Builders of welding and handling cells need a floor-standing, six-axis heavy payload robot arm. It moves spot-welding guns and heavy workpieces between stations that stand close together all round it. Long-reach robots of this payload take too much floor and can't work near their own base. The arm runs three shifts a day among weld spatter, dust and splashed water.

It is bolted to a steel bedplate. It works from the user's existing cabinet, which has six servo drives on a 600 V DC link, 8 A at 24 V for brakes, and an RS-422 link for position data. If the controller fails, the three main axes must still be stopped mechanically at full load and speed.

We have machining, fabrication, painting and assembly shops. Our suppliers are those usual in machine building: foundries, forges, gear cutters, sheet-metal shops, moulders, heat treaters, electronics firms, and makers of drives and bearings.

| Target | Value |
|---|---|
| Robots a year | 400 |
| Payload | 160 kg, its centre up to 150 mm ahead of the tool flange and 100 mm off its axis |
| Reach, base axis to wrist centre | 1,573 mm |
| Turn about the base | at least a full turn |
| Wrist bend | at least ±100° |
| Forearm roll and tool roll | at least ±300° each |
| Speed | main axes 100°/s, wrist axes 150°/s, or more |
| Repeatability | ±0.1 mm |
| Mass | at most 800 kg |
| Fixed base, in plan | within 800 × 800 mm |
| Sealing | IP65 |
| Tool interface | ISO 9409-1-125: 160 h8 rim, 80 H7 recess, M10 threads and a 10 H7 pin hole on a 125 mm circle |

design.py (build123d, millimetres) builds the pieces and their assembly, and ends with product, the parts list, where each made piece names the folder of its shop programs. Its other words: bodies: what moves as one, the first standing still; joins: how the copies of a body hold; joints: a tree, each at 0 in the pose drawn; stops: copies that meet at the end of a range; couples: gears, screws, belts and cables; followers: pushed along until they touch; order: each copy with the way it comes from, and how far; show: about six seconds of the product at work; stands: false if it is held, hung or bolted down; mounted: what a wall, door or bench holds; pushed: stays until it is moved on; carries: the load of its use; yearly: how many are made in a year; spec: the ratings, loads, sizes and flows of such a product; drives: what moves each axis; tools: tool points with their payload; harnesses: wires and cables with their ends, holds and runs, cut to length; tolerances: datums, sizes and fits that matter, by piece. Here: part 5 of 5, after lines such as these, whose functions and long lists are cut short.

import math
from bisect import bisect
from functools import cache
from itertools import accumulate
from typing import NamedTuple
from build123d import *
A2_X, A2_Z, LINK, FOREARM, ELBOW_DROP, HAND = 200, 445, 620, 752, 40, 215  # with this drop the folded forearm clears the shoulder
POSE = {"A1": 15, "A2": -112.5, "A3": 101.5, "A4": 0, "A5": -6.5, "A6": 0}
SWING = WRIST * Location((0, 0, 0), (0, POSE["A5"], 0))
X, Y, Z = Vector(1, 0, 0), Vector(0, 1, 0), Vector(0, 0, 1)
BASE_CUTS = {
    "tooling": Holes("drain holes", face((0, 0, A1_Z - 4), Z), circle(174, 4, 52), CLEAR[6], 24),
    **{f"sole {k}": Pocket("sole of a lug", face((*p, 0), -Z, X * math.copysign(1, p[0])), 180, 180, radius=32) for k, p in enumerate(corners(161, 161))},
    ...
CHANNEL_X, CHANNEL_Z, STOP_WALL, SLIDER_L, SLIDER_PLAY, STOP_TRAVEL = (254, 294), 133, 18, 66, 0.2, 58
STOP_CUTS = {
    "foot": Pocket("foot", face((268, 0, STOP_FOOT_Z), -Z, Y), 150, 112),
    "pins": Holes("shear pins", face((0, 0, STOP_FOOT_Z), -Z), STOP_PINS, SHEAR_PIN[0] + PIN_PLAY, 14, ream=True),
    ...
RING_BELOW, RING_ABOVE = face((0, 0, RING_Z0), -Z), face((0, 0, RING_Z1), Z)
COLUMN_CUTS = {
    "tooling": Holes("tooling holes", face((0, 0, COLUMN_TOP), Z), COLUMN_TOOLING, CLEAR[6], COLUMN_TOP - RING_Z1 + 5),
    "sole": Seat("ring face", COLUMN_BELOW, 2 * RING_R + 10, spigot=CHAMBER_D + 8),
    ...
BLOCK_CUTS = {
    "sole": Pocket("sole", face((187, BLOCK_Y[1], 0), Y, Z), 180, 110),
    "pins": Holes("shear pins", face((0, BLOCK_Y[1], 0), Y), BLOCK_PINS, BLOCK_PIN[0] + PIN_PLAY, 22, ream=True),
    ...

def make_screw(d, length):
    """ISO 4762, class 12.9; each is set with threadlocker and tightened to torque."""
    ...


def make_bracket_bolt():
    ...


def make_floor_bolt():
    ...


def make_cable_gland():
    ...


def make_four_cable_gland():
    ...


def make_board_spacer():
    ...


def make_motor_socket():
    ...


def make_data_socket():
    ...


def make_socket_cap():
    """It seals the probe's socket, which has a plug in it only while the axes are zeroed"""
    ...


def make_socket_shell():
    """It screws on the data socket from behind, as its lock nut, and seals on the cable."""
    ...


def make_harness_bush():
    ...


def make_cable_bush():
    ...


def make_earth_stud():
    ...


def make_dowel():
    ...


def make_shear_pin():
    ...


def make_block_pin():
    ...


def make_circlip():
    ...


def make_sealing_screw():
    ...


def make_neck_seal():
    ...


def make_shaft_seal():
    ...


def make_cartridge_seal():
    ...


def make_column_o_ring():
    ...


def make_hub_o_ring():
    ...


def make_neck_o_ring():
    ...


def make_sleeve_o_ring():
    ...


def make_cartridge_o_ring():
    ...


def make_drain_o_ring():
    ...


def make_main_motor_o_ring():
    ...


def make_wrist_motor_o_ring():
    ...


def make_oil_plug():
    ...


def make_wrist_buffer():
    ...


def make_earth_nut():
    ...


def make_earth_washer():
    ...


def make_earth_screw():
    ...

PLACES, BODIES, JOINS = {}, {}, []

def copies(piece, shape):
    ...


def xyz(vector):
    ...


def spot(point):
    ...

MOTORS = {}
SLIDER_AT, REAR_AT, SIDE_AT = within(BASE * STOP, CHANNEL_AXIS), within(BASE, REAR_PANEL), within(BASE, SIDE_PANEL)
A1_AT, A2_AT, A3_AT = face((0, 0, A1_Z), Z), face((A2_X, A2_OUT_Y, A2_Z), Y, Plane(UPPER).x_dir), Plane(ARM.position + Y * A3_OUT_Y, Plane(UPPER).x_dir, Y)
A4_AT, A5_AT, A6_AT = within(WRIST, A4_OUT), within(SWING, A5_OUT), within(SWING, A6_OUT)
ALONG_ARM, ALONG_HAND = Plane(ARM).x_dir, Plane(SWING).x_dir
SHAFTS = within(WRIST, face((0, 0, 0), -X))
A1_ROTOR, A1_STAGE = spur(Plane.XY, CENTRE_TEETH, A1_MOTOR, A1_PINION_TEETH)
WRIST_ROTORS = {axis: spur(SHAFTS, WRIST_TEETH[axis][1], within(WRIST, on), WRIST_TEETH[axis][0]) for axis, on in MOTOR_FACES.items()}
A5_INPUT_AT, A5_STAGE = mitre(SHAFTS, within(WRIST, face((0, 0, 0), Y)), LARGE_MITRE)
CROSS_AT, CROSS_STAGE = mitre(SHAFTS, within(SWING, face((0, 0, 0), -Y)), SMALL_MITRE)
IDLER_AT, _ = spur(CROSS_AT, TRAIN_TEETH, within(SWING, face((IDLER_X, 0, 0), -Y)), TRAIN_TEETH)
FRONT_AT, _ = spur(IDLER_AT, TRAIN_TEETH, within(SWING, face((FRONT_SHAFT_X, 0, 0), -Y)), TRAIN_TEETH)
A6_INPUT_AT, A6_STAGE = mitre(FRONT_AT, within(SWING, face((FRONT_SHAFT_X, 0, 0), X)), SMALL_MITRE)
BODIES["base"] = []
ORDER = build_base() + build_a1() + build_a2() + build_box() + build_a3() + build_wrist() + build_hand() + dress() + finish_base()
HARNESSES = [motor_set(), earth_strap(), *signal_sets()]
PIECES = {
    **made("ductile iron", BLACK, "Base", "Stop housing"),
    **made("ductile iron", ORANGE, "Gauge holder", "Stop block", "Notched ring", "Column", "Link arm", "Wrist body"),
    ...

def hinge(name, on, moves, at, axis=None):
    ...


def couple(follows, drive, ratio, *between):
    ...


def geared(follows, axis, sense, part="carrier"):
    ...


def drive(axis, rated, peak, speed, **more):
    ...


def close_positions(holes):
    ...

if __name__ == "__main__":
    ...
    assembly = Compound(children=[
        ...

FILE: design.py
        *copies("Neck seal", make_neck_seal()),  # Neck seal
        *copies("Shaft seal", make_shaft_seal()),  # Shaft seal
        *copies("Cartridge seal", make_cartridge_seal()),  # Cartridge seal
        *copies("Sleeve O ring", make_sleeve_o_ring()),  # Sleeve O ring
        *copies("Column O ring", make_column_o_ring()),  # Column O ring
        *copies("Hub O ring", make_hub_o_ring()),  # Hub O ring

        *copies("Neck O ring", make_neck_o_ring()),  # Neck O ring
        *copies("Cartridge O ring", make_cartridge_o_ring()),  # Cartridge O ring
        *copies("Drain O ring", make_drain_o_ring()),  # Drain O ring
        *copies("Main motor O ring", make_main_motor_o_ring()),  # Main motor O ring
        *copies("Wrist motor O ring", make_wrist_motor_o_ring()),  # Wrist motor O ring
        *copies("Oil plug", make_oil_plug()),  # Oil plug
        *copies("Wrist buffer", make_wrist_buffer()),  # Wrist buffer
        *copies("Shear pin", make_shear_pin()),  # Shear pin
        *copies("Block pin", make_block_pin()),  # Block pin
        *copies("Circlip", make_circlip()),  # Circlip
        *copies("Sealing screw", make_sealing_screw()),  # Sealing screw
        *copies("Dowel", make_dowel()),  # Dowel
        *copies("Floor bolt", make_floor_bolt()),  # Floor bolt
        *copies("Bracket bolt", make_bracket_bolt()),  # Bracket bolt
        *copies("Motor socket", make_motor_socket()),  # Motor socket
        *copies("Data socket", make_data_socket()),  # Data socket
        *copies("Socket cap", make_socket_cap()),  # Socket cap
        *copies("Socket shell", make_socket_shell()),  # Socket shell
        *copies("Cable bush", make_cable_bush()),  # Cable bush
        *copies("Harness bush", make_harness_bush()),  # Harness bush
        *copies("Earth stud", make_earth_stud()),  # Earth stud
        *copies("Earth washer", make_earth_washer()),  # Earth washer
        *copies("Earth screw", make_earth_screw()),  # Earth screw
        *copies("Earth nut", make_earth_nut()),  # Earth nut
        *copies("Cable gland", make_cable_gland()),  # Cable gland
        *copies("Four cable gland", make_four_cable_gland()),  # Four cable gland
        *copies("Board spacer", make_board_spacer()),  # Board spacer
        *copies("Screw M3x6", make_screw(3, 6)),  # Screw M3x6
        *copies("Screw M4x8", make_screw(4, 8)),  # Screw M4x8
        *copies("Screw M4x25", make_screw(4, 25)),  # Screw M4x25
        *copies("Screw M5x14", make_screw(5, 14)),  # Screw M5x14
        *copies("Screw M5x16", make_screw(5, 16)),  # Screw M5x16
        *copies("Screw M5x40", make_screw(5, 40)),  # Screw M5x40
        *copies("Screw M6x14", make_screw(6, 14)),  # Screw M6x14
        *copies("Screw M6x16", make_screw(6, 16)),  # Screw M6x16
        *copies("Screw M6x20", make_screw(6, 20)),  # Screw M6x20
        *copies("Screw M6x30", make_screw(6, 30)),  # Screw M6x30
        *copies("Screw M6x50", make_screw(6, 50)),  # Screw M6x50
        *copies("Screw M6x55", make_screw(6, 55)),  # Screw M6x55
        *copies("Screw M8x20", make_screw(8, 20)),  # Screw M8x20
        *copies("Screw M8x25", make_screw(8, 25)),  # Screw M8x25
        *copies("Screw M8x45", make_screw(8, 45)),  # Screw M8x45
        *copies("Screw M8x50", make_screw(8, 50)),  # Screw M8x50
        *copies("Screw M8x80", make_screw(8, 80)),  # Screw M8x80
        *copies("Screw M10x25", make_screw(10, 25)),  # Screw M10x25
        *copies("Screw M10x40", make_screw(10, 40)),  # Screw M10x40
        *copies("Screw M10x45", make_screw(10, 45)),  # Screw M10x45
        *copies("Screw M10x55", make_screw(10, 55)),  # Screw M10x55
        *copies("Screw M12x30", make_screw(12, 30)),  # Screw M12x30
        *copies("Screw M12x35", make_screw(12, 35)),  # Screw M12x35
        *copies("Screw M12x40", make_screw(12, 40)),  # Screw M12x40
        *copies("Screw M12x80", make_screw(12, 80)),  # Screw M12x80
        *copies("Screw M16x45", make_screw(16, 45)),  # Screw M16x45
        *copies("Screw M16x50", make_screw(16, 50)),  # Screw M16x50
    ])

product = {
    "name": "Six-axis heavy payload robot arm",
    "yearly": 400,
    "pieces": PIECES,
    "bodies": BODIES,
    "joins": JOINS,
    "joints": [
        hinge("A1", "base", "column", A1_AT), hinge("A2", "column", "link", A2_AT), hinge("A3", "link", "arm", A3_AT),
        hinge("A4", "arm", "wrist", A4_AT, ALONG_ARM), hinge("A5", "wrist", "swing", SHAFTS, Y), hinge("A6", "swing", "flange", A6_AT, ALONG_HAND),
        {"name": "trailing stop", "type": "slide", "on": "base", "moves": "slider", "at": spot(SLIDER_AT.origin), "axis": xyz(SLIDER_AT.z_dir), "range": [-STOP_TRAVEL, STOP_TRAVEL]},
        *(hinge(f"{axis} rotor", "column" if axis in ("A1", "A2") else "arm", f"{axis} rotor", motor["on"]) for axis, motor in MOTORS.items()),
        *(hinge(body, on, body, at) for body, on, at in (
            ("A1 input", "column", RING_ABOVE), ("A4 input", "arm", A4_AT), ("A5 tube", "wrist", A4_AT), ("A6 shaft", "wrist", A4_AT), ("A5 input", "wrist", A5_INPUT_AT),
            ("cross shaft", "swing", CROSS_AT), ("idler", "swing", IDLER_AT), ("front shaft", "swing", FRONT_AT), ("A6 input", "swing", A6_INPUT_AT))),
    ],
    "couples": [
        geared("A1 input", "A1", -1, "input bearing"), geared("A2 rotor", "A2", 1), geared("A3 rotor", "A3", -1),
        geared("A4 input", "A4", -1), geared("A5 input", "A5", 1), geared("A6 input", "A6", 1),
        couple("A1 rotor", "A1 input", A1_STAGE, "A1 pinion-1", "A1 reducer input-1"),
        couple("A5 tube", "A5 input", A5_STAGE, "Tube mitre gear-1", "Large mitre gear-1"),
        couple("front shaft", "A6 input", A6_STAGE, "Small mitre gear-3", "Small mitre gear-4"),
        couple("idler", "front shaft", -1, "Idler gear-1", "Train gear-2"),
        couple("cross shaft", "idler", -1, "Train gear-1", "Idler gear-1"),
        # The wrist is a differential: the A6 shaft also turns with A5, and the A5 and A6 rotors also with A4. Each couple names its main driver only
        couple("A6 shaft", "cross shaft", CROSS_STAGE, "Small mitre gear-1", "Small mitre gear-2"),
        *(couple(f"{axis} rotor", shaft, WRIST_ROTORS[axis][1], f"{axis} pinion-1", f"{axis} wheel-1") for axis, shaft in (("A4", "A4 input"), ("A5", "A5 tube"), ("A6", "A6 shaft"))),
    ],
    "followers": [{"joint": "trailing stop", "between": ["Stop slider-1", "Stop dog-1"], "pushed": True}],
    # The axes' ranges are the controller's; the buffers of A1, A2, A3 and A5 stand up to 2 degrees beyond them
    "stops": [{"joint": "trailing stop", "at": side * STOP_TRAVEL, "between": ["Stop slider-1", f"Stop pad-{k}"]} for k, side in ((1, -1), (2, 1))],
    "drives": [drive("A1", 3100, 7800, 120), drive("A2", 5200, 12000, 115), drive("A3", 3700, 9300, 115),
               drive("A4", 850, 2000, 180), drive("A5", 850, 2000, 170, **{"with": "A4"}),
               drive("A6", 450, 1100, 220, **{"with": "A5"})],  # it turns with both A4 and A5
    "tools": [{"on": "Tool flange-1", "at": spot(SWING.position + ALONG_HAND * HAND), "payload_kg": 160}],
    "carries": [{"on": ["Tool flange-1"], "newtons": 1570}],
    "tolerances": {"Column": close_positions(COLUMN_CUTS["block pins"]), "Stop block": close_positions(BLOCK_CUTS["pins"]),
                   "Base": close_positions(BASE_CUTS["stop pins"]), "Stop housing": close_positions(STOP_CUTS["pins"])},
    "harnesses": HARNESSES,
    "order": ORDER,
    "show": [
        {"move": {"A1": -60, "A2": 50, "A3": -2.5, "A5": 60}, "seconds": 1.3},
        {"move": {"A2": 68, "A3": -16.5, "A5": 56, "A6": 90}, "seconds": 0.7},
        {"move": {"A1": 20, "A2": 15, "A3": -25, "A4": 90, "A5": 40, "A6": -90}, "seconds": 1.3},
        {"move": {"A1": 130, "A2": 55, "A3": -50, "A4": 180, "A5": -70, "A6": -270}, "seconds": 1.5},
        {"move": {axis: 0 for axis in POSE}, "seconds": 1.8},
    ],
    "stands": False,
    "mounted": ["Base-1", *(name for name in BODIES["base"] if name.startswith("Floor bolt"))],
    "spec": {"grams": 677000, "ip": 65, "mates": [["Tool flange-1", "PCD 125"]]},
}
